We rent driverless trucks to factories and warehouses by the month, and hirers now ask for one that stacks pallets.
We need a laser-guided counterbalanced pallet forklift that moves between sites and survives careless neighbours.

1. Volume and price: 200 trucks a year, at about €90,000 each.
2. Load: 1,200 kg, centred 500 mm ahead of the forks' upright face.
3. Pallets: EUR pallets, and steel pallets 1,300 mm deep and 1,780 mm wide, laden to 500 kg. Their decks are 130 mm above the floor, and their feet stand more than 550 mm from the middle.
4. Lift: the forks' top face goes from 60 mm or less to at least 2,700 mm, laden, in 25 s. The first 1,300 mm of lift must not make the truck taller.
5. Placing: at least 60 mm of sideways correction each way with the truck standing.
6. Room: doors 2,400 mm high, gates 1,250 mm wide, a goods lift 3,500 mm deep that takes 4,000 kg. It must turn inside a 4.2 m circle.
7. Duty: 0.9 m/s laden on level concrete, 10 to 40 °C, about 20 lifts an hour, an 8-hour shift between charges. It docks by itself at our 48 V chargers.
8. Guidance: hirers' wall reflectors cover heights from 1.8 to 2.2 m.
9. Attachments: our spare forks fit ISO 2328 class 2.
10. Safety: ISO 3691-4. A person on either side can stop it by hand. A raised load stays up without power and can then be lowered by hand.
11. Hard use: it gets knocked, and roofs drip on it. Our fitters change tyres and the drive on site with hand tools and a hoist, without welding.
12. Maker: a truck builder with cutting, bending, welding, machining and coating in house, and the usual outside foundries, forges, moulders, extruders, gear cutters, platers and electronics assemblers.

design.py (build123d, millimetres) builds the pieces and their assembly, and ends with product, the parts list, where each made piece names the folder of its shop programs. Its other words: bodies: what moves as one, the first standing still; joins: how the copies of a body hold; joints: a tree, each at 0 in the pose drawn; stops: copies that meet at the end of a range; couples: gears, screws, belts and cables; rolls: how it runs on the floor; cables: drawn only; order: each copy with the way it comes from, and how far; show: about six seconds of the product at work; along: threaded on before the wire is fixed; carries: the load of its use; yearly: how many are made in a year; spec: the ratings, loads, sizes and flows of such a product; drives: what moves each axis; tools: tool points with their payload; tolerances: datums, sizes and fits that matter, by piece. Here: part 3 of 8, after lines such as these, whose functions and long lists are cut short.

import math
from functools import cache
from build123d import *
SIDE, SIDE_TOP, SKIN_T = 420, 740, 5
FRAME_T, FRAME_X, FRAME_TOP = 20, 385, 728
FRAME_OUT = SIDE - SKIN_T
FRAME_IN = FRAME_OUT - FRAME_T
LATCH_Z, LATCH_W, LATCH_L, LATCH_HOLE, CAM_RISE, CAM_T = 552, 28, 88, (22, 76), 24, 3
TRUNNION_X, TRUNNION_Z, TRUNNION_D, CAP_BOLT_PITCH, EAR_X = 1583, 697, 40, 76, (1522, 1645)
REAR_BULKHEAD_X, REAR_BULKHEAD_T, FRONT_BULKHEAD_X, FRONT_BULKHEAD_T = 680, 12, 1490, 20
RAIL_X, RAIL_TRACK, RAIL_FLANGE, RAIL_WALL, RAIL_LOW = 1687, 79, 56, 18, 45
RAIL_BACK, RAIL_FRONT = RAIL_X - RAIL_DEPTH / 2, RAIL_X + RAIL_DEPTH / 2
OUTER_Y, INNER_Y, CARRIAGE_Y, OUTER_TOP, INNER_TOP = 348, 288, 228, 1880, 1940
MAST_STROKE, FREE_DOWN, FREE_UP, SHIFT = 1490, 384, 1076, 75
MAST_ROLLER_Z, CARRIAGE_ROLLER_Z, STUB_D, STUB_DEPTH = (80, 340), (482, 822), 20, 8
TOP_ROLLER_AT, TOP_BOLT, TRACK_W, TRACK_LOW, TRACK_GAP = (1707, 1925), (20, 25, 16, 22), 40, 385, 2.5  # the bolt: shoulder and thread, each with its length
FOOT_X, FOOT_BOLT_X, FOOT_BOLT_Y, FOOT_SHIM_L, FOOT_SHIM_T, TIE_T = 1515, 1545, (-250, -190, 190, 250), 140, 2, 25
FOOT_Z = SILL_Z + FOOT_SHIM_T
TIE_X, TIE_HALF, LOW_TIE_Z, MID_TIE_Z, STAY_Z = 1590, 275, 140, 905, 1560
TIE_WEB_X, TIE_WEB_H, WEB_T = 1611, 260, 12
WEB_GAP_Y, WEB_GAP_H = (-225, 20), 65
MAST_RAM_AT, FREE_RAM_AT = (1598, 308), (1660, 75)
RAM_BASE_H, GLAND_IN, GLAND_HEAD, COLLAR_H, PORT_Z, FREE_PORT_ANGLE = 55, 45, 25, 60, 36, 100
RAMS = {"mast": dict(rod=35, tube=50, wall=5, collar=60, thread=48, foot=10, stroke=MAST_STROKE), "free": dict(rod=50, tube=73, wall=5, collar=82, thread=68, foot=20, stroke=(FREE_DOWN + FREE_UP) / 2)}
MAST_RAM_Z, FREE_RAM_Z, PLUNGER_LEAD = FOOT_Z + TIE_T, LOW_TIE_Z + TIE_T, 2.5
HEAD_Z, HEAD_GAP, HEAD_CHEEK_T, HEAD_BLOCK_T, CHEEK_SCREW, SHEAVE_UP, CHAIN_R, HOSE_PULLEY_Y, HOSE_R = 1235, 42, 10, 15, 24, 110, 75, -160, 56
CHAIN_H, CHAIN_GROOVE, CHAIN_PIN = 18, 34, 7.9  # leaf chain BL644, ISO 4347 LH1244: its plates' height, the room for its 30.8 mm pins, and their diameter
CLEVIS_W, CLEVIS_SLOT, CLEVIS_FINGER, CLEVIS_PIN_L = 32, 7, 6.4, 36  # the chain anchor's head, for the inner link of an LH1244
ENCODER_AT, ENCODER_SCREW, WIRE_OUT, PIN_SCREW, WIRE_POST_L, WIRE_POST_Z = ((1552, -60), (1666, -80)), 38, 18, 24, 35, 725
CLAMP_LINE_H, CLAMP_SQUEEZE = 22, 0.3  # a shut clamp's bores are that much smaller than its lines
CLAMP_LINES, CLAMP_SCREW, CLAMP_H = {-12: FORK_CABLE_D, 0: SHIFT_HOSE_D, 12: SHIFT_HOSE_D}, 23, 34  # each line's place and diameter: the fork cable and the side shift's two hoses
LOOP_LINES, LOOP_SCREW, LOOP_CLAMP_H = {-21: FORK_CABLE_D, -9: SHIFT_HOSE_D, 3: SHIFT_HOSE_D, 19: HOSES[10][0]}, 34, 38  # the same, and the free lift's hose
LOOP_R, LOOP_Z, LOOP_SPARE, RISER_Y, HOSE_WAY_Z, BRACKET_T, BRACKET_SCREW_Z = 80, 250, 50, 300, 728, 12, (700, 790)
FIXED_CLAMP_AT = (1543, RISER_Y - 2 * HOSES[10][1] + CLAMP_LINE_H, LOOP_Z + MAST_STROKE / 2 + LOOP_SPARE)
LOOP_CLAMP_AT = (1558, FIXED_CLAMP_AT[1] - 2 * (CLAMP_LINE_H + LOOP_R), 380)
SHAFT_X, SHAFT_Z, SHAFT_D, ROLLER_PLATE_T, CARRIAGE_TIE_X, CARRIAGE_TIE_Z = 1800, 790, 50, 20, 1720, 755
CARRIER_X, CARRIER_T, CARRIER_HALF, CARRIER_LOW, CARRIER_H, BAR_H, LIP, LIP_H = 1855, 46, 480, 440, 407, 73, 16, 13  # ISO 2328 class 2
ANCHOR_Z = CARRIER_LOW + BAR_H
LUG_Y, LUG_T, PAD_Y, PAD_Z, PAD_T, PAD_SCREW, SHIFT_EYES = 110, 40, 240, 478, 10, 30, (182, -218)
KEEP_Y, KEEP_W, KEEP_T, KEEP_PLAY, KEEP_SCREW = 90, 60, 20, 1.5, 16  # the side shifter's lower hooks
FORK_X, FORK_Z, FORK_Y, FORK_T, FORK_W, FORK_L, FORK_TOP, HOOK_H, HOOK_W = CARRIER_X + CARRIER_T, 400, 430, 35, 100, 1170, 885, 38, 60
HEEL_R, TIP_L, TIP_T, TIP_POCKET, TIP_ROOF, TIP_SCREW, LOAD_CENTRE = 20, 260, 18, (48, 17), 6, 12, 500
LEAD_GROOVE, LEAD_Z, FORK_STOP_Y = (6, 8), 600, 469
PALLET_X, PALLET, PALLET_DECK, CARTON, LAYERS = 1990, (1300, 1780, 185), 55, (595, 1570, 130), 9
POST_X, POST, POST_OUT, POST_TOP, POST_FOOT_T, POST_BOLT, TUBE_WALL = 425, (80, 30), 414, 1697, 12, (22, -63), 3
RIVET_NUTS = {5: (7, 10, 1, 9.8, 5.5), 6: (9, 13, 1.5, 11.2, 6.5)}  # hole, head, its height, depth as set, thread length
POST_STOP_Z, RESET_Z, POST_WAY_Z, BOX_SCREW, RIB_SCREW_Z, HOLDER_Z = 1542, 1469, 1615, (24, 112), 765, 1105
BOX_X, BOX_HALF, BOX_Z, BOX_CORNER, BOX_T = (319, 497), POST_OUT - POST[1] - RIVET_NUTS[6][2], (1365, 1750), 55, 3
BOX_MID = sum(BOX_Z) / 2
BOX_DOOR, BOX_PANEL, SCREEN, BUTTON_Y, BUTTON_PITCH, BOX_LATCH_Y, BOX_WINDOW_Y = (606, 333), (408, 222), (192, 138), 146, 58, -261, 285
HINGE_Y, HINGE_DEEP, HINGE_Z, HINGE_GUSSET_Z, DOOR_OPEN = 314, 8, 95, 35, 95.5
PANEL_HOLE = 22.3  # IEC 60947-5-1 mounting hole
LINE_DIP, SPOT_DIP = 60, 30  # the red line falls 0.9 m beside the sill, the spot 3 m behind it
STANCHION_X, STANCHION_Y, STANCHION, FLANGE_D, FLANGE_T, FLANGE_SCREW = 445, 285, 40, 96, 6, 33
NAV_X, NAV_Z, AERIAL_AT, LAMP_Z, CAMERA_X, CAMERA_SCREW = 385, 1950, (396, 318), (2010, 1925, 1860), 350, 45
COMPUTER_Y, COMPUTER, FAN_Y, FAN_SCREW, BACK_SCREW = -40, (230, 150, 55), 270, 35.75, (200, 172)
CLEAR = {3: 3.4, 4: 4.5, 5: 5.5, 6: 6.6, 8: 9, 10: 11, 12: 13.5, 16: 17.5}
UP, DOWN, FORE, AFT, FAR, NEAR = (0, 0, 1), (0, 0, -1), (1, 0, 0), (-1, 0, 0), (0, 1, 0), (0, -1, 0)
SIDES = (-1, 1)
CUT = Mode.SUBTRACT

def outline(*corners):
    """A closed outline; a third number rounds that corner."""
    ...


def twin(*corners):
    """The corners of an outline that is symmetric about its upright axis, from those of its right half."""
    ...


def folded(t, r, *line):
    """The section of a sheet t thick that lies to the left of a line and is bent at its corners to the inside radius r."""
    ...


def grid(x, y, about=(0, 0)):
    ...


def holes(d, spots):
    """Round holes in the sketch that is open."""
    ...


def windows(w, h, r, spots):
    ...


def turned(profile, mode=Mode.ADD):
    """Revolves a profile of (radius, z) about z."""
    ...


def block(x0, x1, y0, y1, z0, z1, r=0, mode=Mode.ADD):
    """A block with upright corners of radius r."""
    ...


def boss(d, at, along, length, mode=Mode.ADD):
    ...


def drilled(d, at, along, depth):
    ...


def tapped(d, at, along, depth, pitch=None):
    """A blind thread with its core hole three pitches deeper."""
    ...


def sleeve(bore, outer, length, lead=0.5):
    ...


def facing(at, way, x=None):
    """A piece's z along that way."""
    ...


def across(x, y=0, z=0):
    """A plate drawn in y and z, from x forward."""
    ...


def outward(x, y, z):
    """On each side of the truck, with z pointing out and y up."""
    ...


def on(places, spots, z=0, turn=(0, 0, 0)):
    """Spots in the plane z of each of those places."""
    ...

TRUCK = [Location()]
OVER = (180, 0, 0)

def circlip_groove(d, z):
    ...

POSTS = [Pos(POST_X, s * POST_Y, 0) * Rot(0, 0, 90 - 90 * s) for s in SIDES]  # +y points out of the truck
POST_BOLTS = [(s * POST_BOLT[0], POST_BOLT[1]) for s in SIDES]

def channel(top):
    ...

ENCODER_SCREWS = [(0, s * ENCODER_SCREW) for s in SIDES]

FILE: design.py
@cache
def make_trunnion_lug():
    with BuildPart() as lug:
        with BuildSketch():
            add(outline((-45, -45, 40), (55, -110, 10), (135, -110, 10), (135, 45, 10), (-45, 45, 40)))
            holes(TRUNNION_D + 0.3, [(0, 0)])
        extrude(amount=FRAME_T)
    return lug.part


TRUNNION = [(0, 0), (TRUNNION_D / 2 - 1, 0), (TRUNNION_D / 2, 1), (TRUNNION_D / 2, FRAME_T), (28, FRAME_T), (28, FRAME_IN - OUTER_Y - 0.5), (TRUNNION_D / 2, FRAME_IN - OUTER_Y - 0.5), (TRUNNION_D / 2, FRAME_OUT - OUTER_Y - 2),
            (TRUNNION_D / 2 - 1, FRAME_OUT - OUTER_Y - 1), (0, FRAME_OUT - OUTER_Y - 1)]


@cache
def make_trunnion():
    with BuildPart() as pin:
        turned(TRUNNION)
    return pin.part


@cache
def make_ram_stay():
    with BuildPart() as stay:
        with BuildSketch():
            add(outline((-32, -31, 28), (RAIL_BACK - MAST_RAM_AT[0] - 5, -31), (RAIL_BACK - MAST_RAM_AT[0] - 5, -20), (RAIL_BACK - MAST_RAM_AT[0], -15), (RAIL_BACK - MAST_RAM_AT[0], 32), (-32, 32, 28)))
            holes(RAMS["mast"]["tube"] + 0.5, [(0, 0)])
        extrude(amount=6)
    return stay.part


# Single-acting rams: plungers for the mast, a piston in honed tube for the free lift; the gland's nose is the upper stop, the base the lower one
SPIGOT, SOCKET, GLAND_THREAD_L, SEAL_W, BLEED_Z = 8, 12, 24, 7, 20
SEAL_GROOVE, O_RING_DEPTH = (6, 14), 1.5  # the U-cup's closed groove; an O-ring squeezed by a quarter seals the mast ram's gland to its collar


def ram_sizes(ram):
    r = RAMS[ram]
    return r["rod"] / 2, r["tube"] / 2 - r["wall"], r["tube"] / 2, r["collar"] / 2, r["thread"] / 2


def collar_top(ram):
    return RAM_BASE_H + RAMS[ram]["foot"] + RAMS[ram]["stroke"] + GLAND_IN


def tube_length(ram):
    return collar_top(ram) - COLLAR_H + SOCKET - RAM_BASE_H + SPIGOT


PLUNGER_LOW = {"mast": RAM_BASE_H + RAMS["mast"]["foot"], "free": RAM_BASE_H + RAMS["free"]["foot"] + FREE_DOWN / 2}
PLUNGER_L = {"mast": INNER_TOP - MAST_RAM_Z - PLUNGER_LOW["mast"], "free": HEAD_Z - FREE_RAM_Z - PLUNGER_LOW["free"]}


def base_profile(ram):
    rod, bore, tube, collar, thread = ram_sizes(ram)
    return [(0, 0), (tube - 1, 0), (tube, 1), (tube, RAM_BASE_H - SPIGOT), (bore - 0.1, RAM_BASE_H - SPIGOT), (bore - 0.1, RAM_BASE_H - 0.8), (bore - 0.9, RAM_BASE_H), (14, RAM_BASE_H), (14, PORT_Z - 8), (0, PORT_Z - 8)]


def collar_profile(ram):
    rod, bore, tube, collar, thread = ram_sizes(ram)
    mouth = [(thread + 2.6, COLLAR_H), (thread + 2.6, COLLAR_H - O_RING_DEPTH), (thread, COLLAR_H - O_RING_DEPTH)] if ram == "mast" else [(thread, COLLAR_H)]
    floor = COLLAR_H - GLAND_THREAD_L - 7
    lead_in = 7 if ram == "free" else 0  # 20 degrees, for the piston's seal
    return [(tube + 0.1, 0), (collar - 1, 0), (collar, 1), (collar, COLLAR_H), *mouth, (thread, floor), (bore, floor - lead_in), (bore, SOCKET), (tube + 0.1, SOCKET)]


def gland_profile(ram):
    rod, bore, tube, collar, thread = ram_sizes(ram)
    seat = GLAND_HEAD - SEAL_W
    return [(rod + 0.04, -GLAND_IN), (bore - 0.6, -GLAND_IN), (bore - 0.1, 0.5 - GLAND_IN), (bore - 0.1, -GLAND_THREAD_L), (thread - 1, -GLAND_THREAD_L), (thread, 1 - GLAND_THREAD_L), (thread, -3), (thread - 1.2, -3), (thread - 1.2, 0),
            (collar, 0), (collar, GLAND_HEAD - 1), (collar - 1, GLAND_HEAD), (rod + 5.5, GLAND_HEAD), (rod + 5, GLAND_HEAD - 1), (rod + 5, seat), (rod + 0.04, seat)]


PLUNGER_STOP = sleeve(CLEAR[10], 2 * ram_sizes("mast")[1] - 1, RAMS["mast"]["foot"])
PISTON_R, PISTON_GROOVE = ram_sizes("free")[1] - 0.06, (26, 8, 12.2)  # ISO 7425-1, 63 x 52 x 4.2
ROD_SPIGOT, ROD_SPIGOT_L, ROD_SPIGOT_PLAY = 30, 8, 0.03  # centres the piston, which the screw draws against the rod's shoulder
ROD_END = [(ROD_SPIGOT / 2 - 0.8, -ROD_SPIGOT_L), ((ROD_SPIGOT - ROD_SPIGOT_PLAY) / 2, 0.8 - ROD_SPIGOT_L), ((ROD_SPIGOT - ROD_SPIGOT_PLAY) / 2, 0)]
RAM_PISTON = [(5.5, 0), (PISTON_R - 1, 0), (PISTON_R, 1), (PISTON_R, PISTON_GROOVE[1]), PISTON_GROOVE[:2], PISTON_GROOVE[::2], (PISTON_R, PISTON_GROOVE[2]), (PISTON_R, 19.5), (PISTON_R - 0.5, 20),
              (ROD_SPIGOT / 2 + 0.8, 20), (ROD_SPIGOT / 2, 19.2), (ROD_SPIGOT / 2, 19.5 - ROD_SPIGOT_L), (5.5, 19.5 - ROD_SPIGOT_L)]


@cache
def make_ram_base(ram):
    with BuildPart() as base:
        turned(base_profile(ram))
        tapped(10, (0, 0, 0), UP, 15)
        drilled(14, (0, 0, PORT_Z), FORE, RAMS[ram]["tube"])
    return base.part


@cache
def make_ram_tube(ram):
    with BuildPart() as tube:
        with BuildSketch():
            Circle(ram_sizes(ram)[2])
            Circle(ram_sizes(ram)[1], mode=CUT)
        extrude(amount=tube_length(ram))
    return tube.part


@cache
def make_ram_collar(ram):
    with BuildPart() as collar:
        turned(collar_profile(ram))
        if ram == "free":
            drilled(3, (0, 0, SOCKET + 15), FORE, RAMS[ram]["collar"])  # vents the room above the piston, where its seal is not yet squeezed
        else:
            drilled(8, (0, 0, BLEED_Z), FORE, RAMS[ram]["collar"])
    return collar.part


@cache
def make_ram_gland(ram):
    with BuildPart() as gland:
        turned(gland_profile(ram))
        drilled(RAMS[ram]["rod"] + 10, (0, 0, SEAL_GROOVE[0]), UP, SEAL_GROOVE[1] - SEAL_GROOVE[0])
        for s in SIDES:
            drilled(5, (s * RAMS[ram]["collar"] / 2, 0, SEAL_GROOVE[1] + 2), (-s, 0, 0), 4)  # for a pin spanner
    return gland.part


@cache
def make_plunger(ram):
    with BuildPart() as plunger:
        boss(RAMS[ram]["rod"], (0, 0, 0), UP, PLUNGER_L[ram])
        chamfer(plunger.edges().filter_by(GeomType.CIRCLE), PLUNGER_LEAD)  # leads the seal and the wiper on
        if ram == "free":
            turned([(0, -ROD_SPIGOT_L), *ROD_END, (0, 0)])
        tapped(10, (0, 0, -ROD_SPIGOT_L * (ram == "free")), UP, 19)
        tapped(12, (0, 0, PLUNGER_L[ram]), DOWN, 24)
    return plunger.part


@cache
def make_plunger_stop():
    with BuildPart() as stop:
        turned(PLUNGER_STOP)
    return stop.part


@cache
def make_ram_piston():
    with BuildPart() as piston:
        turned(RAM_PISTON)
    return piston.part


@cache
def make_rod_seal(rod):
    r = rod / 2
    with BuildPart() as seal:
        turned([(r, 0), (r + 1.6, 0), (r + 2.5, 3.5), (r + 3.4, 0), (r + 5, 0), (r + 5, SEAL_W), (r, SEAL_W), (r, 3), (r - 0.8, 0.8)])  # the lip as it stands free
    return seal.part


@cache
def make_taper_plug(d):
    with BuildPart() as plug:
        boss(d, (0, 0, 0), DOWN, 8)
        with BuildSketch():
            RegularPolygon(d / 4, 6, major_radius=False)
        extrude(amount=-4, mode=CUT)
    return plug.part


@cache
def make_wire_encoder():
    with BuildPart() as encoder:
        block(-26, 26, -ENCODER_SCREW - 8, ENCODER_SCREW + 8, 0, 4, 5)
        block(-26, 26, -28, 28, 4, 60, 8)
        boss(8, (WIRE_OUT, 0, 60), UP, 12)  # the wire's nozzle
        boss(12, (-10, 0, 60), UP, 12)  # plug
        for x, y in ENCODER_SCREWS:
            drilled(CLEAR[5], (x, y, 0), UP, 4)
    return encoder.part


ENCODERS = [Pos(*ENCODER_AT[0], FOOT_Z + TIE_T), Pos(*ENCODER_AT[1], FREE_RAM_Z)]


@cache
def make_inner_rail():
    """The stubs' seats are blind, so the web is unbroken where the carriage's pads slide."""
    with BuildPart() as rail:
        channel(INNER_TOP)
        for z in MAST_ROLLER_Z:
            drilled(STUB_D, (0, 0, z - RAIL_LOW), FAR, STUB_DEPTH)
    return rail.part


TRACK_X = RAIL_BACK + RAIL_WALL + TRACK_GAP


@cache
def make_track_bar():
    """Welded through on the inner rail's back, it leans on the top roller. Should the mast be pushed back, it rests on the outer rail's rear flange"""
    with BuildPart() as bar:
        block(0, RAIL_WALL, -TRACK_W / 2, TRACK_W / 2, 0, INNER_TOP - TRACK_LOW)
    return bar.part


def tie_outline(tongue, shelf=()):
    """A cross member behind the inner rails, with a tongue that reaches forward past the chain."""
    edge = INNER_Y - RAIL_FLANGE
    return outline((TIE_X, -TIE_HALF, 10), (RAIL_BACK, -TIE_HALF), *shelf, (RAIL_BACK, 26, 4), (1710, 26, 30), (1710, tongue, 30), (RAIL_BACK, edge - 30, 10), (RAIL_BACK, TIE_HALF), (TIE_X, TIE_HALF, 10))


@cache
def make_low_tie():
    x, y = ENCODER_AT[1]
    shelf = [(RAIL_BACK, y - 48, 4), (x + 28, y - 48, 10), (x + 28, y + 48, 10), (RAIL_BACK, y + 48, 4)]  # for the encoder
    with BuildPart() as tie:
        extrude(tie_outline(130, shelf), TIE_T)
        drilled(CLEAR[10], (*FREE_RAM_AT, 0), UP, TIE_T)
        for s in SIDES:
            tapped(5, (x, y + s * ENCODER_SCREW, TIE_T), DOWN, 11)
    return tie.part


CHAIN_ENDS = [(FREE_RAM_AT[0], FREE_RAM_AT[1] + s * CHAIN_R) for s in SIDES]


@cache
def make_mid_tie():
    with BuildPart() as tie:
        with BuildSketch():
            add(tie_outline(185))
            holes(RAMS["free"]["tube"] + 0.5, [FREE_RAM_AT])
            holes(CLEAR[16], CHAIN_ENDS[1:])
            windows(40, 56, 8, [(TIE_X, -32)])  # hoses
        extrude(amount=TIE_T)
    return tie.part


@cache
def make_tie_web():
    """Stiffens a tie against the ram's and the chain's pull, and stands clear of it where neither pulls; x runs toward the near side."""
    half, (near, far) = TIE_HALF - WEB_T, (-y for y in WEB_GAP_Y)
    with BuildPart() as web:
        with BuildSketch():
            add(outline((-half, 0), (far, 0), (far, WEB_GAP_H, 20), (near, WEB_GAP_H, 20), (near, 0), (half, 0), (half, TIE_WEB_H), (-half, TIE_WEB_H)))
            holes(24, [(-ENCODER_AT[1][1], MID_TIE_Z - WIRE_POST_Z)])  # lets the key reach the draw wire's screw
        extrude(amount=WEB_T)
    return web.part


@cache
def make_web_end():
    """Closes a web against the rail's back"""
    with BuildPart() as end:
        extrude(outline((0, 0), (30, 0), (30, TIE_WEB_H, 6), (0, TIE_WEB_H)), WEB_T)
    return end.part


@cache
def make_clamp_lug():
    """Carries the clamp that takes the hose loop up with the inner mast"""
    web = TIE_WEB_X - LOOP_CLAMP_AT[0]
    with BuildPart() as lug:
        with BuildSketch():
            add(outline((-LOOP_SCREW - 8, -18, 8), (web, -35), (web, 35), (-LOOP_SCREW - 8, 18, 8)))
            holes(6, [(s * LOOP_SCREW, 0) for s in SIDES])
        extrude(amount=BRACKET_T)
    return lug.part


@cache
def make_hose_bracket():
    """Stands edge-on against the front bulkhead and carries the hose loop's fixed clamp"""
    (x, _, z), back, half = FIXED_CLAMP_AT, FRONT_BULKHEAD_X + FRONT_BULKHEAD_T, LOOP_SCREW + 10
    with BuildPart() as bracket:
        with BuildSketch():
            add(outline((back, BRACKET_SCREW_Z[0] - 20), (back + 30, BRACKET_SCREW_Z[0] - 20, 10), (x + half, BRACKET_SCREW_Z[1], 30), (x + half, z + 16, 8), (x - half, z + 16, 8), (x - half, z - 20, 10), (back, z - 50, 10)))
            holes(6, [(x + s * LOOP_SCREW, z) for s in SIDES])
        extrude(amount=BRACKET_T)
        for height in BRACKET_SCREW_Z:
            tapped(6, (back, height, BRACKET_T / 2), FORE, 12)
    return bracket.part


WIRE_AT = (ENCODER_AT[0][0] + WIRE_OUT, ENCODER_AT[0][1])


@cache
def make_tie_gusset():
    with BuildPart() as gusset:
        extrude(outline((0, 0), (70, 0), (70, 8), (19, 60), (0, 60)), 12)
    return gusset.part


@cache
def make_mast_bridge():
    inner, outer, front = INNER_Y - RAIL_FLANGE, MAST_RAM_AT[1] + 30, RAIL_FRONT
    half = [(1555, outer, 25), (RAIL_BACK - 4, outer, 10), (RAIL_BACK - 4, INNER_Y - 4, 10), (front, INNER_Y - 4, 6), (front, inner), (RAIL_BACK - 6, inner, 8), (1612, inner - 30, 20)]
    with BuildPart() as bridge:
        with BuildSketch():
            add(outline(*half, *[(c[0], -c[1], *c[2:]) for c in reversed(half)]))
            holes(CLEAR[12], [(MAST_RAM_AT[0], s * MAST_RAM_AT[1]) for s in SIDES])
        extrude(amount=TIE_T)
        tapped(6, (*WIRE_AT, 0), UP, 13)
    return bridge.part

WEB_ENDS = [facing((RAIL_BACK, s * (TIE_HALF - WEB_T / 2) - way * WEB_T / 2, z), (0, way, 0), AFT) for z, way in ((FREE_RAM_Z, 1), (MID_TIE_Z, -1)) for s in SIDES]


# The inner mast's 10.9 kN m go into its foot rollers and the outer mast's top rollers, 1845 apart when lowered and 355 at full height; its second rollers then run free, and only take a push backward.
# At full height a roller carries 15.4 kN on 33 mm of tread, 665 MPa, and one of the carriage 14.4 kN, 645 MPa. Shifted 75 mm, at a lift's start, both stay under 770; the track would roll out at 800.
ROLLER_R, ROLLER_BORE_R, ROLLER_W, ROLLER_TREAD, ROLLER_SEAT, STUB_END, PAD_DEPTH, PAD_SHIM_T = 38.85, 20, 31, 36, 3.5, 38.8, 7, 2
ROLLER_END = ROLLER_SEAT + ROLLER_W
STUB_NOSE = [(25, 0), (25, ROLLER_SEAT), (ROLLER_BORE_R, ROLLER_SEAT), *circlip_groove(2 * ROLLER_BORE_R, ROLLER_END), (ROLLER_BORE_R, STUB_END - 0.5), (ROLLER_BORE_R - 0.5, STUB_END),
             (12, STUB_END), (12, STUB_END - PAD_DEPTH), (0, STUB_END - PAD_DEPTH)]
ROLLER_STUB = [(0, 0.5 - STUB_DEPTH), (STUB_D / 2 - 0.8, 0.5 - STUB_DEPTH), (STUB_D / 2 - 0.05, 1.3 - STUB_DEPTH), (STUB_D / 2 - 0.05, 0), *STUB_NOSE]
TOP_SOCKET = TOP_BOLT[1] - RAIL_WALL + 1
TOP_STUB = [(0, TOP_SOCKET), (TOP_BOLT[0] / 2, TOP_SOCKET), (TOP_BOLT[0] / 2, 0.5), (TOP_BOLT[0] / 2 + 0.5, 0), *STUB_NOSE]
THRUST_PAD = [(0, 0), (11.5, 0), (12.03, 0.5), (12.03, 7.5), (11.5, 8), (0, 8)]  # captive between stub and web; the shims behind it set the side play, 0.2 mm either way
STUBS = [place for y, heights in ((INNER_Y, MAST_ROLLER_Z), (CARRIAGE_Y, CARRIAGE_ROLLER_Z)) for z in heights for place in outward(RAIL_X, y, z)]
TOP_STUBS = [facing((TOP_ROLLER_AT[0], s * (OUTER_Y - RAIL_WALL), TOP_ROLLER_AT[1]), (0, -s, 0)) for s in SIDES]
ROLLERS = STUBS + TOP_STUBS


@cache
def make_roller_stub():
    with BuildPart() as stub:
        turned(ROLLER_STUB)
    return stub.part


@cache
def make_top_stub():
    """Goes in from above once the masts are nested. The bolt's shoulder takes the load, and its thread draws the collar against the rail's head"""
    with BuildPart() as stub:
        turned(TOP_STUB)
        drilled(TOP_BOLT[2], (0, 0, 0), UP, STUB_END)
    return stub.part


@cache
def make_thrust_pad():
    with BuildPart() as pad:
        turned(THRUST_PAD)
    return pad.part


@cache
def make_guide_roller():
    """Its outer ring turns; drawn as one piece"""
    with BuildPart() as roller:
        turned([(ROLLER_BORE_R, 0), (25, 0), (25, 1), (31, 1), (31, -1), (ROLLER_R, -1, 1.5), (ROLLER_R, ROLLER_TREAD - 1, 1.5), (31, ROLLER_TREAD - 1), (31, ROLLER_W - 1), (25, ROLLER_W - 1), (25, ROLLER_W),
                (ROLLER_BORE_R, ROLLER_W)])
    return roller.part


@cache
def make_chain_anchor():
    with BuildPart() as anchor:
        boss(16, (0, 0, -TIE_T - 22), UP, TIE_T + 47)
        block(-CLEVIS_W / 2, CLEVIS_W / 2, -11, 11, 25, 68, 3)
        for s in SIDES:
            x = s * (CLEVIS_FINGER + CLEVIS_SLOT) / 2
            block(x - CLEVIS_SLOT / 2, x + CLEVIS_SLOT / 2, -11, 11, 40, 68, mode=CUT)  # for a pair of the chain's plates
        boss(CHAIN_PIN, (-CLEVIS_PIN_L / 2, 0, 56), FORE, CLEVIS_PIN_L)
    return anchor.part


ANCHORS = [Pos(*CHAIN_ENDS[1], MID_TIE_Z + TIE_T), Pos(*CHAIN_ENDS[0], ANCHOR_Z + TIE_T)]


HEAD = Pos(*FREE_RAM_AT, HEAD_Z)
SHEAVE_AT = HEAD * across(-HEAD_GAP / 2, 0, SHEAVE_UP)
HOSE_PULLEY_AT = HEAD * across(HEAD_GAP / 2, HOSE_PULLEY_Y, SHEAVE_UP - 8)
HEAD_TOP, HEAD_HALF, SHEAVE_TREAD, SHEAVE_FLANGE = 210, 42, CHAIN_R - CHAIN_H / 2, (HEAD_GAP - CHAIN_GROOVE) / 2
KEEPER = on([SHEAVE_AT], [(0, -PIN_SCREW)], -HEAD_CHEEK_T - 5, OVER)
CHEEK_SCREWS = [(s * CHEEK_SCREW, HEAD_BLOCK_T / 2) for s in SIDES]  # they set the rear cheek on the block
# The free lift's wire ends on the carriage itself: forks that hang up stop the reading at once, before the chain goes slack
WIRE_POST = [facing((CARRIAGE_TIE_X, ENCODER_AT[1][1], WIRE_POST_Z), AFT)]
WIRE_ENDS = on(TRUCK, [WIRE_AT], INNER_TOP, OVER) + on(WIRE_POST, [(0, 0)], WIRE_POST_L)
SHEAVE_PIN = [(0, -5), (31, -5), (32, -4), (32, 0), (14.98, 0), (14.98, HEAD_GAP + 2 * HEAD_CHEEK_T), (14, HEAD_GAP + 2 * HEAD_CHEEK_T + 1), (0, HEAD_GAP + 2 * HEAD_CHEEK_T + 1)]
SHEAVE = [(17.5, 0.3), (CHAIN_R + 5, 0.3), (CHAIN_R + 5, SHEAVE_FLANGE), (SHEAVE_TREAD, SHEAVE_FLANGE), (SHEAVE_TREAD, HEAD_GAP - SHEAVE_FLANGE), (CHAIN_R + 5, HEAD_GAP - SHEAVE_FLANGE), (CHAIN_R + 5, HEAD_GAP - 0.3),
          (17.5, HEAD_GAP - 0.3), (17, HEAD_GAP - 0.8), (17, 0.8)]
HOSE_PULLEY = [(8.05, -36.8), (27, -36.8), (27, -39.8), (HOSE_R + 3, -39.8), (HOSE_R + 3, -37), (HOSE_R - 5, -37), (HOSE_R - 5, -3), (HOSE_R + 3, -3), (HOSE_R + 3, -0.2), (8.05, -0.2)]


def cheek_sketch():
    with BuildSketch() as cheek:
        add(outline(*twin((HEAD_HALF, 0, 3), (HEAD_HALF, HEAD_TOP, 3))))
        with Locations((0, SHEAVE_UP)):
            Circle(CHAIN_R + 7)
    return cheek.sketch


@cache
def make_rear_cheek():
    with BuildPart() as cheek:
        with BuildSketch():
            add(cheek_sketch())
            holes(30.2, [(0, SHEAVE_UP)])
            holes(6, [(0, SHEAVE_UP - PIN_SCREW)])
            holes(CLEAR[6], CHEEK_SCREWS)
        extrude(amount=HEAD_CHEEK_T)
    return cheek.part


@cache
def make_front_cheek():
    with BuildPart() as cheek:
        with BuildSketch():
            add(cheek_sketch())
            with Locations((HOSE_PULLEY_Y / 2, SHEAVE_UP - 8)):
                SlotCenterToCenter(-HOSE_PULLEY_Y, 50)  # the hose pulley's arm
            holes(30.2, [(0, SHEAVE_UP)])
            holes(12, [(HOSE_PULLEY_Y, SHEAVE_UP - 8)])
        extrude(amount=HEAD_CHEEK_T)
    return cheek.part


@cache
def make_head_block():
    with BuildPart() as seat:
        block(-HEAD_GAP / 2, HEAD_GAP / 2, 4 - HEAD_HALF, HEAD_HALF - 4, 0, HEAD_BLOCK_T)
        drilled(CLEAR[12], (0, 0, 0), UP, HEAD_BLOCK_T)
        for y, z in CHEEK_SCREWS:
            tapped(6, (-HEAD_GAP / 2, y, z), FORE, 12)
    return seat.part


@cache
def make_chain_guard():
    with BuildPart() as guard:
        block(-HEAD_GAP / 2, HEAD_GAP / 2, 4 - HEAD_HALF, HEAD_HALF - 4, 0, HEAD_CHEEK_T)
        drilled(19, (0, 0, 0), UP, HEAD_CHEEK_T)  # lets the key reach the plunger's screw
    return guard.part


@cache
def make_sheave_pin():
    with BuildPart() as pin:
        turned(SHEAVE_PIN)
        drilled(CLEAR[6], (0, -PIN_SCREW, 0), DOWN, 5)
    return pin.part


@cache
def make_chain_wheel():
    with BuildPart() as wheel:
        turned(SHEAVE)
    return wheel.part


@cache
def make_hose_pulley():
    with BuildPart() as pulley:
        turned(HOSE_PULLEY)
    return pulley.part


# ---- Carriage, fork carrier and forks

PLATE_IN, PAD_BAR_X, PAD_BAR_T = CARRIAGE_Y - ROLLER_PLATE_T, CARRIER_X - PAD_T - 25, 25
EYE_T_SHIFT, JIG_HOLES = 25, [(1690, 560), (1690, 720), (1810, 700), (1750, 840)]
EYE_PIN_D, EYE_PLAY = 20, 1
SHIFT_Z, EYE_GRIP = ANCHOR_Z + TIE_T + EYE_PLAY + EYE_T_SHIFT / 2, TIE_T + EYE_T_SHIFT + 2 * EYE_PLAY
EYE_PIN = [(0, -3), (13, -3), (13, 0), (10.03, 0), (10.03, TIE_T - 1), (9.98, TIE_T - 0.5), *[(min(r, 9.98), z) for r, z in circlip_groove(EYE_PIN_D, EYE_GRIP)], (9.98, EYE_GRIP + 3.5), (9.2, EYE_GRIP + 4.5), (0, EYE_GRIP + 4.5)]
CLAMP_AT = (1731, FREE_RAM_AT[1] + HOSE_PULLEY_Y - HOSE_R)


@cache
def make_roller_plate():
    with BuildPart() as plate:
        with BuildSketch():
            add(outline((1650, CARRIER_LOW, 15), (PAD_BAR_X, CARRIER_LOW), (PAD_BAR_X, ANCHOR_Z - 6), (1770, ANCHOR_Z - 6, 8), (1770, 610, 20), (1850, 690, 20), (1850, 860, 40), (1650, 860, 15)))
            holes(STUB_D, [(RAIL_X, z) for z in CARRIAGE_ROLLER_Z])
            holes(SHAFT_D + 0.2, [(SHAFT_X, SHAFT_Z)])
            holes(CLEAR[8], JIG_HOLES)
        extrude(amount=ROLLER_PLATE_T)
    return plate.part


@cache
def make_anchor_plate():
    back, front = 1716, 1766
    with BuildPart() as plate:
        with BuildSketch():
            add(outline((back, -PLATE_IN), (front, -PLATE_IN), (front, SHIFT_EYES[0] - 22, 6), (SHAFT_X + 26, SHIFT_EYES[0] - 22, 15), (SHAFT_X + 26, PLATE_IN, 15), (back, PLATE_IN), (back, 22, 4), (RAIL_BACK + 4, 22, 15), (RAIL_BACK + 4, -22, 15), (1690, -22, 10), (back, -60, 10)))
            holes(CLEAR[16], CHAIN_ENDS[:1])
            holes(EYE_PIN_D, [(SHAFT_X, SHIFT_EYES[0])])
            holes(6, [(CLAMP_AT[0], CLAMP_AT[1] + s * CLAMP_SCREW) for s in SIDES])
        extrude(amount=TIE_T)
    return plate.part


@cache
def make_carriage_tie():
    with BuildPart() as tie:
        block(-PLATE_IN, PLATE_IN, -40, 40, 0, ROLLER_PLATE_T)
        drilled(6, (ENCODER_AT[1][1], WIRE_POST_Z - CARRIAGE_TIE_Z, 0), UP, ROLLER_PLATE_T)
    return tie.part


PAD_SCREWS = [(s * PAD_Y + k * PAD_SCREW, 0) for s in SIDES for k in SIDES]
SLIDE_PADS = [across(CARRIER_X - PAD_T, s * PAD_Y, PAD_Z) for s in SIDES]
PAD_SEATS = on(SLIDE_PADS, [(s * PAD_SCREW, 0) for s in SIDES], PAD_T - 6)


@cache
def make_pad_bar():
    with BuildPart() as bar:
        block(-PAD_Y - 60, PAD_Y + 60, -22, 28, 0, PAD_BAR_T)
        for y, z in PAD_SCREWS:
            tapped(6, (y, z, PAD_BAR_T), DOWN, 14)
    return bar.part


@cache
def make_slide_pad():
    with BuildPart() as pad:
        block(-50, 50, -20, 20, 0, PAD_T, 4)
        with Locations(*[(s * PAD_SCREW, 0, PAD_T) for s in SIDES]):
            CounterBoreHole(CLEAR[6] / 2, 6.5, 6)
    return pad.part


@cache
def make_shift_shaft():
    with BuildPart() as shaft:
        boss(SHAFT_D, (0, 0, -CARRIAGE_Y), UP, 2 * CARRIAGE_Y)
        for s in SIDES:
            tapped(12, (0, 0, s * CARRIAGE_Y), (0, 0, -s), 24)
    return shaft.part


SHIFTER_BORE, SHIFTER_CLOSED, SHIFTER_NECK, SHIFTER_PORTS, SHIFTER_PORT_H, SHIFTER_PLUG = 50, 325, 24, (46, 224), 40, 135


def cylinder_eye(x, way):
    boss(40, (x, -EYE_T_SHIFT / 2, 0), FAR, EYE_T_SHIFT)
    block(*sorted((x, x + way * SHIFTER_NECK)), -EYE_T_SHIFT / 2, EYE_T_SHIFT / 2, -16, 16)
    drilled(20.2, (x, -EYE_T_SHIFT / 2, 0), FAR, EYE_T_SHIFT)


@cache
def make_shift_barrel():
    front, r = SHIFTER_CLOSED - SHIFTER_NECK - 12, SHIFTER_BORE / 2 + 5
    with BuildPart() as barrel:
        revolve(outline((SHIFTER_NECK, 0), (SHIFTER_NECK, r - 2), (SHIFTER_NECK + 2, r), (front - 10, r), (front - 10, r - 1), (front - 8.5, r - 1), (front - 8.5, r), (front - 2, r), (front, r - 2), (front, 0)), Axis.X)
        for x in SHIFTER_PORTS:
            boss(21.2, (x, 0, 0), UP, SHIFTER_PORT_H)
            drilled(13.2, (x, 0, SHIFTER_PORT_H), DOWN, 12)
        boss(14, (SHIFTER_PLUG, 0, 0), FAR, r + 15)  # the position sensor's plug
        drilled(SHIFTER_BORE, (SHIFTER_PORTS[0] - 4, 0, 0), FORE, 2 * SHIFT + 32)
        drilled(25.1, (front, 0, 0), AFT, 66)
        cylinder_eye(0, 1)
    return barrel.part


@cache
def make_shift_rod():
    tail = SHIFTER_PORTS[0] - 4
    with BuildPart() as rod:
        boss(SHIFTER_BORE - 0.1, (tail, 0, 0), FORE, 32)  # piston
        boss(25, (tail, 0, 0), FORE, SHIFTER_CLOSED - SHIFTER_NECK + 2 - tail)
        cylinder_eye(SHIFTER_CLOSED, -1)
    return rod.part


@cache
def make_eye_pin():
    """Pressed in from below up to its head; the cylinder's eye floats on it."""
    with BuildPart() as pin:
        turned(EYE_PIN)
    return pin.part


def make_hose_clamp(lines, screw, high):
    """Its two halves are drawn as one"""
    with BuildPart() as clamp:
        block(-12, 12, -screw - 7, screw + 7, 0, high, 3)
        for y, d in lines.items():
            drilled(d - CLAMP_SQUEEZE, (-12, y, CLAMP_LINE_H), FORE, 24)
        for s in SIDES:
            drilled(CLEAR[6], (0, s * screw, 0), UP, high)
    return clamp.part


SHIFT_CYLINDER = [facing((SHAFT_X, SHIFT_EYES[0], SHIFT_Z), AFT, NEAR)]
HOSE_CLAMP = [Pos(*CLAMP_AT, ANCHOR_Z + TIE_T)]
EYE_PINS = [Pos(SHAFT_X, y, ANCHOR_Z) for y in SHIFT_EYES]
LOOP_CLAMPS = [facing(FIXED_CLAMP_AT, NEAR, DOWN), facing(LOOP_CLAMP_AT, FAR, UP)]


CARRIER_TOP, WEB_H, WEB_Y, END_T = CARRIER_LOW + CARRIER_H, CARRIER_H - 2 * BAR_H, 290, 20
CARRIER_MID = CARRIER_LOW + CARRIER_H / 2
WEB_POST_Y, WEB_POST, CLIP_Y, WEB_HOLE_Z, NOTCH_PITCH, NOTCHES = 100, 44, FORK_Y, 12, 80, 4  # the innermost notch suits a EUR pallet
# The pallet sensors look along the blades from the heel, 35 above them. There they meet the steel pallet's deck or a EUR pallet's middle board and block, both as the forks enter and as they carry
SENSOR_Y, SENSOR_Z, SENSOR, SENSOR_SCREW, HUB_SCREW, HUB_SOCKETS = 45, FORK_Z + FORK_T + 35, (44, 20, 12), 15, 48, (-36, -18, 18, 36)
SENSOR_HOLES = [(s * SENSOR_Y + k * SENSOR_SCREW, SENSOR_Z - CARRIER_MID) for s in SIDES for k in SIDES] + [(-WEB_POST_Y, WEB_HOLE_Z + s * HUB_SCREW) for s in SIDES]


@cache
def make_carrier_plate():
    """Its upper and lower edges are the lips that the forks hang on."""
    post, slot = WEB_POST_Y + WEB_POST / 2, FORK_Y - WEB_Y + 20
    with BuildPart() as plate:
        with BuildSketch():
            RectangleRounded(2 * CARRIER_HALF, CARRIER_H, 5)
            windows(2 * WEB_POST_Y - WEB_POST, WEB_H, 15, [(0, 0)])
            windows(WEB_Y - post, WEB_H, 15, [(s * (WEB_Y + post) / 2, 0) for s in SIDES])
            windows(slot, 12, 5, [(s * (FORK_Y + 8 - slot / 2), LEAD_Z - CARRIER_MID) for s in SIDES])  # the tip sensors' leads slide along here with the forks
            windows(12, 18, 2, [(s * (FORK_Y - k * NOTCH_PITCH), CARRIER_H / 2) for s in SIDES for k in range(NOTCHES)])  # notches for the forks' lock screws
            holes(4, SENSOR_HOLES)
            holes(8, [(s * CLIP_Y, WEB_HOLE_Z) for s in SIDES])
        extrude(amount=LIP)
        for s in SIDES:
            tapped(8, (s * FORK_STOP_Y, CARRIER_H / 2, LIP / 2), NEAR, 18)  # the forks' end stops
    return plate.part


KEEP_SCREW_X = (CARRIER_T + LIP) / 2
KEEPS = [Pos(FORK_X - KEEP_SCREW_X, s * KEEP_Y, CARRIER_LOW + LIP_H) for s in SIDES]
KEEP_TOE = PAD_BAR_X - KEEP_PLAY - FORK_X + KEEP_SCREW_X


@cache
def make_fork_bar():
    """Backs the carrier plate under its lip; the lower one carries the hooks."""
    with BuildPart() as bar:
        block(-CARRIER_T, -LIP, -CARRIER_HALF + 8, CARRIER_HALF - 8, -BAR_H, -LIP_H)
        for s, k in grid(1, 1):
            tapped(10, (-KEEP_SCREW_X, s * KEEP_Y + k * KEEP_SCREW, -LIP_H), DOWN, 18)
    return bar.part


@cache
def make_carrier_hook():
    """Reaches up behind the pad bar, so that forks set down on a beam can't swing the carrier off its pads"""
    with BuildPart() as hook:
        block(KEEP_TOE - 15, KEEP_TOE + 65, -KEEP_W / 2, KEEP_W / 2, -KEEP_T, 0)
        block(KEEP_TOE - 15, KEEP_TOE, -KEEP_W / 2, KEEP_W / 2, 0, KEEP_T)
        for s in SIDES:
            drilled(CLEAR[10], (0, s * KEEP_SCREW, 0), DOWN, KEEP_T)
    return hook.part


@cache
def make_carrier_end():
    with BuildPart() as end:
        block(0, CARRIER_T - LIP, 0, WEB_H, 0, END_T)
    return end.part


@cache
def make_shift_lug():
    with BuildPart() as lug:
        with BuildSketch():
            add(outline((-44, -44, 43), (10, -44, 30), (CARRIER_X - SHAFT_X, CARRIER_TOP - BAR_H - SHAFT_Z), (CARRIER_X - SHAFT_X, 44), (-44, 44, 43)))
            holes(SHAFT_D + 5, [(0, 0)])
        extrude(amount=LUG_T)
    return lug.part


@cache
def make_rod_lug():
    with BuildPart() as lug:
        with BuildSketch():
            add(outline((-24, -22, 20), (FORK_X - SHAFT_X - 6, -45), (FORK_X - SHAFT_X - 6, 45), (30, 22, 20), (-24, 22, 20)))
            holes(EYE_PIN_D, [(0, 0)])
        extrude(amount=TIE_T)
    return lug.part


@cache
def make_pallet_sensor():
    """Lies flat on the carrier and looks out along z."""
    w, h, t = SENSOR
    with BuildPart() as sensor:
        block(-w / 2, w / 2, -h / 2, h / 2, 0, t, 3)
        drilled(12, (0, 0, t), DOWN, 0.5)  # window
        boss(5, (0, h / 2, t / 2), FAR, 4)  # lead
        with Locations(*[(s * SENSOR_SCREW, 0, t) for s in SIDES]):
            CounterBoreHole(CLEAR[4] / 2, 4, 4.5)
    return sensor.part


@cache
def make_sensor_guard():
    """Stands 4 proud of the sensors and their leads, and 19 behind the shanks' faces"""
    w, h, top = SENSOR[0] + 6, SENSOR[1] + 6, ANCHOR_Z - SENSOR_Z
    with BuildPart() as guard:
        with BuildSketch():
            add(outline(*twin((SENSOR_Y + w / 2 + 16, -h / 2 - 12, 8), (SENSOR_Y + w / 2 + 16, top, 8))))
            windows(w, h, 4, [(s * SENSOR_Y, 0) for s in SIDES])
            windows(14, top + h, 4, [(s * SENSOR_Y, (top + h) / 2) for s in SIDES])
        extrude(amount=LIP)
    return guard.part


@cache
def make_sensor_hub():
    """Gathers the leads of the four sensors into the fork cable"""
    with BuildPart() as hub:
        block(-15, 15, -HUB_SCREW - 7, HUB_SCREW + 7, 0, 20, 5)
        boss(12, (0, 0, 20), UP, 17)
        for y in HUB_SOCKETS:
            boss(10, (0, y, 20), UP, 10)
        for s in SIDES:
            drilled(CLEAR[4], (0, s * HUB_SCREW, 0), UP, 20)
    return hub.part


@cache
def make_cable_clip():
    with BuildPart() as clip:
        block(-10, 22, -10, 10, 0, 2, 3)
        boss(12, (20, -10, 6), FAR, 20)
        drilled(7, (20, -10, 6), FAR, 20)
        drilled(CLEAR[8], (0, 0, 0), UP, 2)
    return clip.part


PALLET_SENSORS = [across(FORK_X, s * SENSOR_Y, SENSOR_Z) for s in SIDES]
SENSOR_HUB = facing((FORK_X - LIP, -WEB_POST_Y, CARRIER_MID + WEB_HOLE_Z), AFT)
CLIPS = [facing((FORK_X - LIP, s * CLIP_Y, CARRIER_MID + WEB_HOLE_Z), AFT, (0, -s, 0)) for s in SIDES]


FORKS = [Pos(FORK_X, s * FORK_Y, FORK_Z) for s in SIDES]
FORK_END = FORK_T + FORK_L
TIP_SENSOR_X = FORK_END - TIP_POCKET[0] + 23
TIP_SCREWS = [(TIP_SENSOR_X + s * TIP_SCREW, 0, FORK_T - TIP_ROOF) for s in SIDES]
LOCK_AT = (-LIP / 2 - 2, 0, CARRIER_TOP + HOOK_H - FORK_Z)


def hook_sketch(high):
    """Sits on the bar's lip at the origin and reaches behind it."""
    return outline((0, 0), (0, high), (1 - CARRIER_T, high, 8), (1 - CARRIER_T, 1 - LIP_H), (-LIP - 0.5, 1 - LIP_H), (-LIP - 0.5, 0))


@cache
def make_fork_blade():
    """A whole fork arm, forged from one bar with an upset heel, with its two hooks. The tip sensor lies in a pocket under the nose, and its lead is potted in a groove along the underside and the back."""
    half, top, taper, (wide, deep) = FORK_W / 2, FORK_TOP - FORK_Z, FORK_END - TIP_L, LEAD_GROOVE
    pocket, out = FORK_END - TIP_POCKET[0], LEAD_Z - FORK_Z + 6
    with BuildPart() as fork:
        extrude(Plane.XZ * outline((0, 0, HEEL_R), (taper, 0), (FORK_END, FORK_T - TIP_T), (FORK_END, FORK_T), (FORK_T, FORK_T, HEEL_R), (FORK_T, top), (0, top)), half, both=True)
        extrude(outline((0, -half), (FORK_END, -half, 35), (FORK_END, half, 35), (0, half)), top, dir=UP, mode=Mode.INTERSECT)
        fillet(fork.edges().filter_by(Axis.X).group_by(Axis.Z)[-1], 12)
        extrude(Plane.XZ * outline((0, 0), (pocket, 0), (pocket, FORK_T - TIP_ROOF - 5), (taper, deep), (deep, deep, HEEL_R - deep), (deep, out), (0, out)), wide / 2, both=True, mode=CUT)
        block(pocket, FORK_END, -TIP_POCKET[1] / 2, TIP_POCKET[1] / 2, 0, FORK_T - TIP_ROOF, mode=CUT)
        for z, way, high in ((CARRIER_TOP, NEAR, HOOK_H), (CARRIER_LOW - 1, FAR, 19)):
            extrude(facing((0, 0, z - FORK_Z), way) * hook_sketch(high), HOOK_W / 2, both=True)
        drilled(10, LOCK_AT, DOWN, HOOK_H)
        for at in TIP_SCREWS:
            drilled(3, at, UP, TIP_ROOF)
    return fork.part


@cache
def make_tip_sensor():
    """Looks out along +x."""
    with BuildPart() as sensor:
        block(-20, 20, -8, 8, 0, 10, 2)
        with Locations(*[(s * TIP_SCREW, 0, 10) for s in SIDES]):
            CounterBoreHole(CLEAR[3] / 2, 3, 4)
    return sensor.part


TIP_SENSORS = on(FORKS, [(TIP_SENSOR_X, 0)], FORK_T - TIP_ROOF, OVER)


@cache
def make_pallet():
    l, w, h = PALLET
    with BuildPart() as pallet:
        block(0, l, -w / 2, w / 2, 0, PALLET_DECK)
        for x in (55, l / 2 + 30):
            for y in ((55 - w / 2, -FORK_Y - 30), (30 - FORK_Y, -30), (30, FORK_Y - 30), (FORK_Y + 30, w / 2 - 55)):
                block(x, x + l / 2 - 85, *y, 0, PALLET_DECK, mode=CUT)
        for x in (0, l / 2 - 40, l - 80):
            for s in SIDES:
                block(x, x + 80, *sorted((s * w / 2, s * (w / 2 - 340))), PALLET_DECK - h, 0)
                block(x, x + 80, *sorted((s * (w / 2 - 35), s * (w / 2 - 305))), PALLET_DECK - h + 35, 0, mode=CUT)
    return pallet.part


@cache
def make_cartons():
    l, w, h = CARTON
    with BuildPart() as stack:
        block(4, 2 * l - 4, 4 - w / 2, w / 2 - 4, 0, LAYERS * h - 4)
        with Locations(*[(x * l, 0, (k + 0.5) * h - 2) for x in (0.5, 1.5) for k in range(LAYERS)]):
            Box(l - 4, w, h - 4)
    return stack.part


# ---- Posts and control box

POST_LOW = FRAME_TOP + POST_FOOT_T
BOX_SCREWS = grid(*BOX_SCREW, (0, BOX_MID))
HOLDER_SCREWS = [(s * 22, HOLDER_Z - 25) for s in SIDES]
POST_NUTS = [*BOX_SCREWS, (0, RIB_SCREW_Z)]


def hollow_section(w, h, length, plane=Plane.XY, wall=TUBE_WALL):
    with BuildSketch(plane) as section:
        RectangleRounded(w, h, 1.5 * wall)
        RectangleRounded(w - 2 * wall, h - 2 * wall, 0.5 * wall, mode=CUT)
    extrude(section.sketch, length)


@cache
def make_post():
    wall = lambda d, x, z, s: drilled(d, (x, 0, z - POST_LOW), (0, s, 0), POST[1])
    with BuildPart() as post:
        hollow_section(*POST, POST_TOP - POST_LOW)
        for x, z in POST_NUTS + HOLDER_SCREWS:
            wall(RIVET_NUTS[6][0], x, z, -1)
        for z, inside, outside in ((POST_STOP_Z, 40, PANEL_HOLE), (RESET_Z, 0, 18), (POST_WAY_Z, 40, 0)):
            for d, s in ((inside, -1), (outside, 1)):
                if d:
                    wall(d, 0, z, s)
    return post.part


@cache
def make_post_foot():
    with BuildPart() as foot:
        with BuildSketch():
            add(outline(*twin((POST[0] / 2, POST[1] / 2), (POST[0] / 2, -85, 10))))
            holes(CLEAR[10], POST_BOLTS)
            windows(48, 18, 6, [(0, -3)])  # cable way
        extrude(amount=POST_FOOT_T)
    return foot.part


@cache
def make_post_cap():
    with BuildPart() as cap:
        with BuildSketch():
            RectangleRounded(*POST, 4)
            Circle(6, mode=CUT)
        extrude(amount=8)
    return cap.part


@cache
def make_post_plate():
    with BuildPart() as plate:
        with BuildSketch():
            add(outline(*twin((POST[0] / 2, 1289), (70, 1330, 10), (70, POST_TOP + 8, 6))))
            holes(PANEL_HOLE, [(0, POST_STOP_Z)])
            holes(16, [(0, RESET_Z)])
        extrude(amount=SKIN_T)
    return plate.part


@cache
def make_stop_button():
    with BuildPart() as button:
        turned([(0, -44), (9, -44), (9, -17), (11, -17), (11, 2), (14.5, 2), (14.5, 11), (9, 11), (9, 18), (20, 18), (20, 34, 8), (5, 36), (0, 36)])
    return button.part


@cache
def make_stop_collar():
    with BuildPart() as collar:
        turned([(11.1, 0), (28, 0), (28, 12), (26, 12), (25, 2), (11.1, 2)])
    return collar.part


@cache
def make_button(selector=False):
    with BuildPart() as button:
        turned([(0, -47), (9, -47), (9, -17), (11, -17), (11, 0), (14.75, 0), (14.75, 9, 1.2), (12, 9), (12, 11, 1), (0, 11)])
        if selector:
            block(-3, 3, -12, 12, 11, 24, 2)
    return button.part


@cache
def make_reset_button():
    with BuildPart() as button:
        turned([(0, -22), (6, -22), (6, -12), (8, -12), (8, 0), (11, 0), (10, 3), (6, 3), (6, 4), (0, 4)])
    return button.part


LINE_PIVOT = (22, 38)
LINE_HEAD, SPOT_HEAD = Pos(0, *LINE_PIVOT) * Rot(-LINE_DIP, 0, 0), Pos(0, 0, 20) * Rot(-SPOT_DIP, 0, 0)


@cache
def make_line_lamp():
    """Throws the red line on the floor beside the truck; its head is clamped in a stirrup, and looks down toward +y."""
    y, z = LINE_PIVOT
    with BuildPart() as lamp:
        extrude(Plane.YZ * outline((-12, 8), (12, 8), (y + 14, z + 9, 8), (y - 6, z + 9, 8)), 39, both=True)  # stirrup
        block(-36, 36, -20, y + 20, 11, z + 20, mode=CUT)
        boss(12, (0, 0, 8), DOWN, 20)
        boss(10, (-43, y, z), FORE, 86)  # clamping screws
        with Locations(LINE_HEAD):
            Box(70, 36, 36)
        with Locations(*[LINE_HEAD * Pos(x, -6, 15) for x in range(-24, 25, 12)]):
            Box(4, 26, 8, mode=CUT)  # fins
    return lamp.part


@cache
def make_line_lens():
    with BuildPart() as lens:
        extrude(LINE_HEAD * (Plane.XZ.offset(-18) * outline((-30, -13, 9), (30, -13, 9), (30, 13, 9), (-30, 13, 9))), 6, dir=LINE_HEAD.y_axis.direction)
    return lens.part


POST_STOPS = outward(POST_X, POST_OUT + SKIN_T, POST_STOP_Z)
LINE_LAMPS = on(POSTS, [(0, 0)], POST_TOP + 8)


BOX_IN = (BOX_X[0] + BOX_T, BOX_X[1] - BOX_T)
BOX_OUTLINE = twin((BOX_HALF - BOX_CORNER, BOX_Z[0], 6), (BOX_HALF, BOX_Z[0] + BOX_CORNER, 6), (BOX_HALF, BOX_Z[1] - BOX_CORNER, 6), (BOX_HALF - BOX_CORNER, BOX_Z[1], 6))
STANDS = [(STANCHION_X, -STANCHION_Y), (STANCHION_X, STANCHION_Y), (NAV_X, 0)]
FLANGE_SCREWS = [(0, s * FLANGE_SCREW) for s in SIDES]
BACK_SCREWS = grid(*BACK_SCREW, (0, BOX_MID))
FAN_SCREWS = grid(FAN_SCREW, FAN_SCREW, (FAN_Y, BOX_MID))
COMPUTER_SCREWS = [(COMPUTER_Y + s * (COMPUTER[0] / 2 - 8), BOX_MID) for s in SIDES]


@cache
def make_box_shell():
    with BuildPart() as shell:
        line = twin((BOX_HALF, BOX_Z[0] + BOX_CORNER + 2.5), (BOX_HALF, BOX_Z[1] - BOX_CORNER), (BOX_HALF - BOX_CORNER, BOX_Z[1]))
        extrude(Plane.YZ.offset(BOX_IN[0]) * folded(BOX_T, BOX_T, *line), BOX_IN[1] - BOX_IN[0], dir=FORE)
        for d, spots in ((CLEAR[6], BOX_SCREWS), (42, [(0, POST_STOP_Z), (0, POST_WAY_Z)])):
            for x, z in spots:
                drilled(d, (POST_X + x, -BOX_HALF, z), FAR, 2 * BOX_HALF)
        for x, y in STANDS:
            drilled(26, (x, y, BOX_Z[1]), DOWN, BOX_T)
            for s in SIDES:
                drilled(CLEAR[6], (x, y + s * FLANGE_SCREW, BOX_Z[1]), DOWN, BOX_T)
        drilled(8.4, (*AERIAL_AT, BOX_Z[1]), DOWN, BOX_T)
    return shell.part


@cache
def make_box_floor():
    with BuildPart() as floor:
        line = twin((BOX_HALF, BOX_Z[0] + BOX_CORNER), (BOX_HALF - BOX_CORNER, BOX_Z[0]))[::-1]
        extrude(Plane.YZ.offset(BOX_IN[0]) * folded(BOX_T, BOX_T, *line), BOX_IN[1] - BOX_IN[0], dir=FORE)
        for d, y in ((CLEAR[4], -CAMERA_SCREW), (14, 0), (CLEAR[4], CAMERA_SCREW)):
            drilled(d, (CAMERA_X, y, BOX_Z[0]), UP, BOX_T)
    return floor.part


@cache
def make_box_face():
    with BuildPart() as face:
        with BuildSketch():
            add(outline(*BOX_OUTLINE))
            windows(2 * BOX_WINDOW_Y, BOX_DOOR[1] - 44, 30, [(0, BOX_MID)])
            for s in SIDES:
                with Locations((s * 346, BOX_MID)), GridLocations(0, 24, 1, 10):
                    SlotOverall(60, 8, rotation=s * 40, mode=CUT)  # vents
        extrude(amount=BOX_T)
    return face.part


@cache
def make_box_back():
    with BuildPart() as back:
        with BuildSketch():
            add(outline(*BOX_OUTLINE))
            holes(CLEAR[5], BACK_SCREWS + COMPUTER_SCREWS)
            holes(CLEAR[4], FAN_SCREWS)
            with Locations((FAN_Y, BOX_MID)), GridLocations(0, 10, 1, 6):
                SlotOverall(56, 6, mode=CUT)  # the fan's outlet
        extrude(amount=BOX_T)
    return back.part


@cache
def make_box_rib():
    """Carries the guard's stanchions over to the posts"""
    side, top, low = BOX_HALF - BOX_T, BOX_Z[1] - BOX_T, BOX_Z[1] - BOX_CORNER - 15
    cut_off = BOX_CORNER - BOX_T * (2 - math.sqrt(2))
    with BuildPart() as rib:
        extrude(outline(*twin((side - 70, low + 20, 20), (side - 30, low), (side, low), (side, top - cut_off, 6), (side - cut_off, top, 6))), SKIN_T)
    return rib.part


@cache
def make_hinge_gusset():
    """Stiffens the box's face beside a hinge"""
    reach = BOX_HALF - BOX_T - BOX_WINDOW_Y - 4
    with BuildPart() as gusset:
        extrude(outline((0, 0), (0, -reach), (14, -reach, 4), (40, -20, 10), (40, 0)), SKIN_T)
    return gusset.part


@cache
def make_box_tab():
    reach = BOX_Z[1] - BOX_T - BOX_MID - BACK_SCREW[1]
    with BuildPart() as tab:
        with BuildSketch():
            add(outline(*twin((20, reach), (20, -10, 6))))
            holes(5, [(0, 0)])
        extrude(amount=SKIN_T)
    return tab.part


BUTTONS = [(s * BUTTON_Y, k * BUTTON_PITCH) for s in SIDES for k in (1, 0, -1)]


def panel_cutouts(room=0):
    windows(SCREEN[0], SCREEN[1] + room, 2, [(0, 0)])
    holes(PANEL_HOLE, BUTTONS)


@cache
def make_box_door():
    w, h = BOX_DOOR[0] / 2, BOX_DOOR[1] / 2
    with BuildPart() as door:
        with BuildSketch():
            add(outline(*twin((w - 26, -h, 5), (w, 26 - h, 5), (w, h, 5))))
            panel_cutouts()
            windows(*LATCH_HOLE, 3, [(-BOX_LATCH_Y, 0)])
        extrude(amount=BOX_T)
    return door.part


@cache
def make_box_panel():
    with BuildPart() as panel:
        with BuildSketch():
            RectangleRounded(*BOX_PANEL, 6)
            panel_cutouts(2)  # the screen's clips pass
        extrude(amount=BOX_T)
    return panel.part


@cache
def make_hinge_leaf():
    """Welded behind the box's face; the pin lies on y"""
    with BuildPart() as leaf:
        for s in SIDES:
            block(-5, 5, s * 20.1 - 4.9, s * 20.1 + 4.9, -4.5, HINGE_DEEP - BOX_T)
        boss(5, (0, -25, 0), FAR, 50)
    return leaf.part

@cache
def make_hinge_neck():
    """Reaches round the window's edge to the door, and stops on that edge when open"""
    with BuildSketch(Plane.XZ) as side:
        Circle(36)
        Circle(32, mode=CUT)
        add(outline((-2, -40), (40, -40), (40, HINGE_DEEP), (-2, HINGE_DEEP)), mode=Mode.INTERSECT)
        add(outline((-2, -34), (2, -34), (2, 0), (-2, 0)))
        add(outline((33, HINGE_DEEP - 3), (58, HINGE_DEEP - 3), (58, HINGE_DEEP), (33, HINGE_DEEP)))
        Circle(4.5)
        Circle(2.55, mode=CUT)
    with BuildPart() as neck:
        extrude(side.sketch, 15, both=True)
    return neck.part
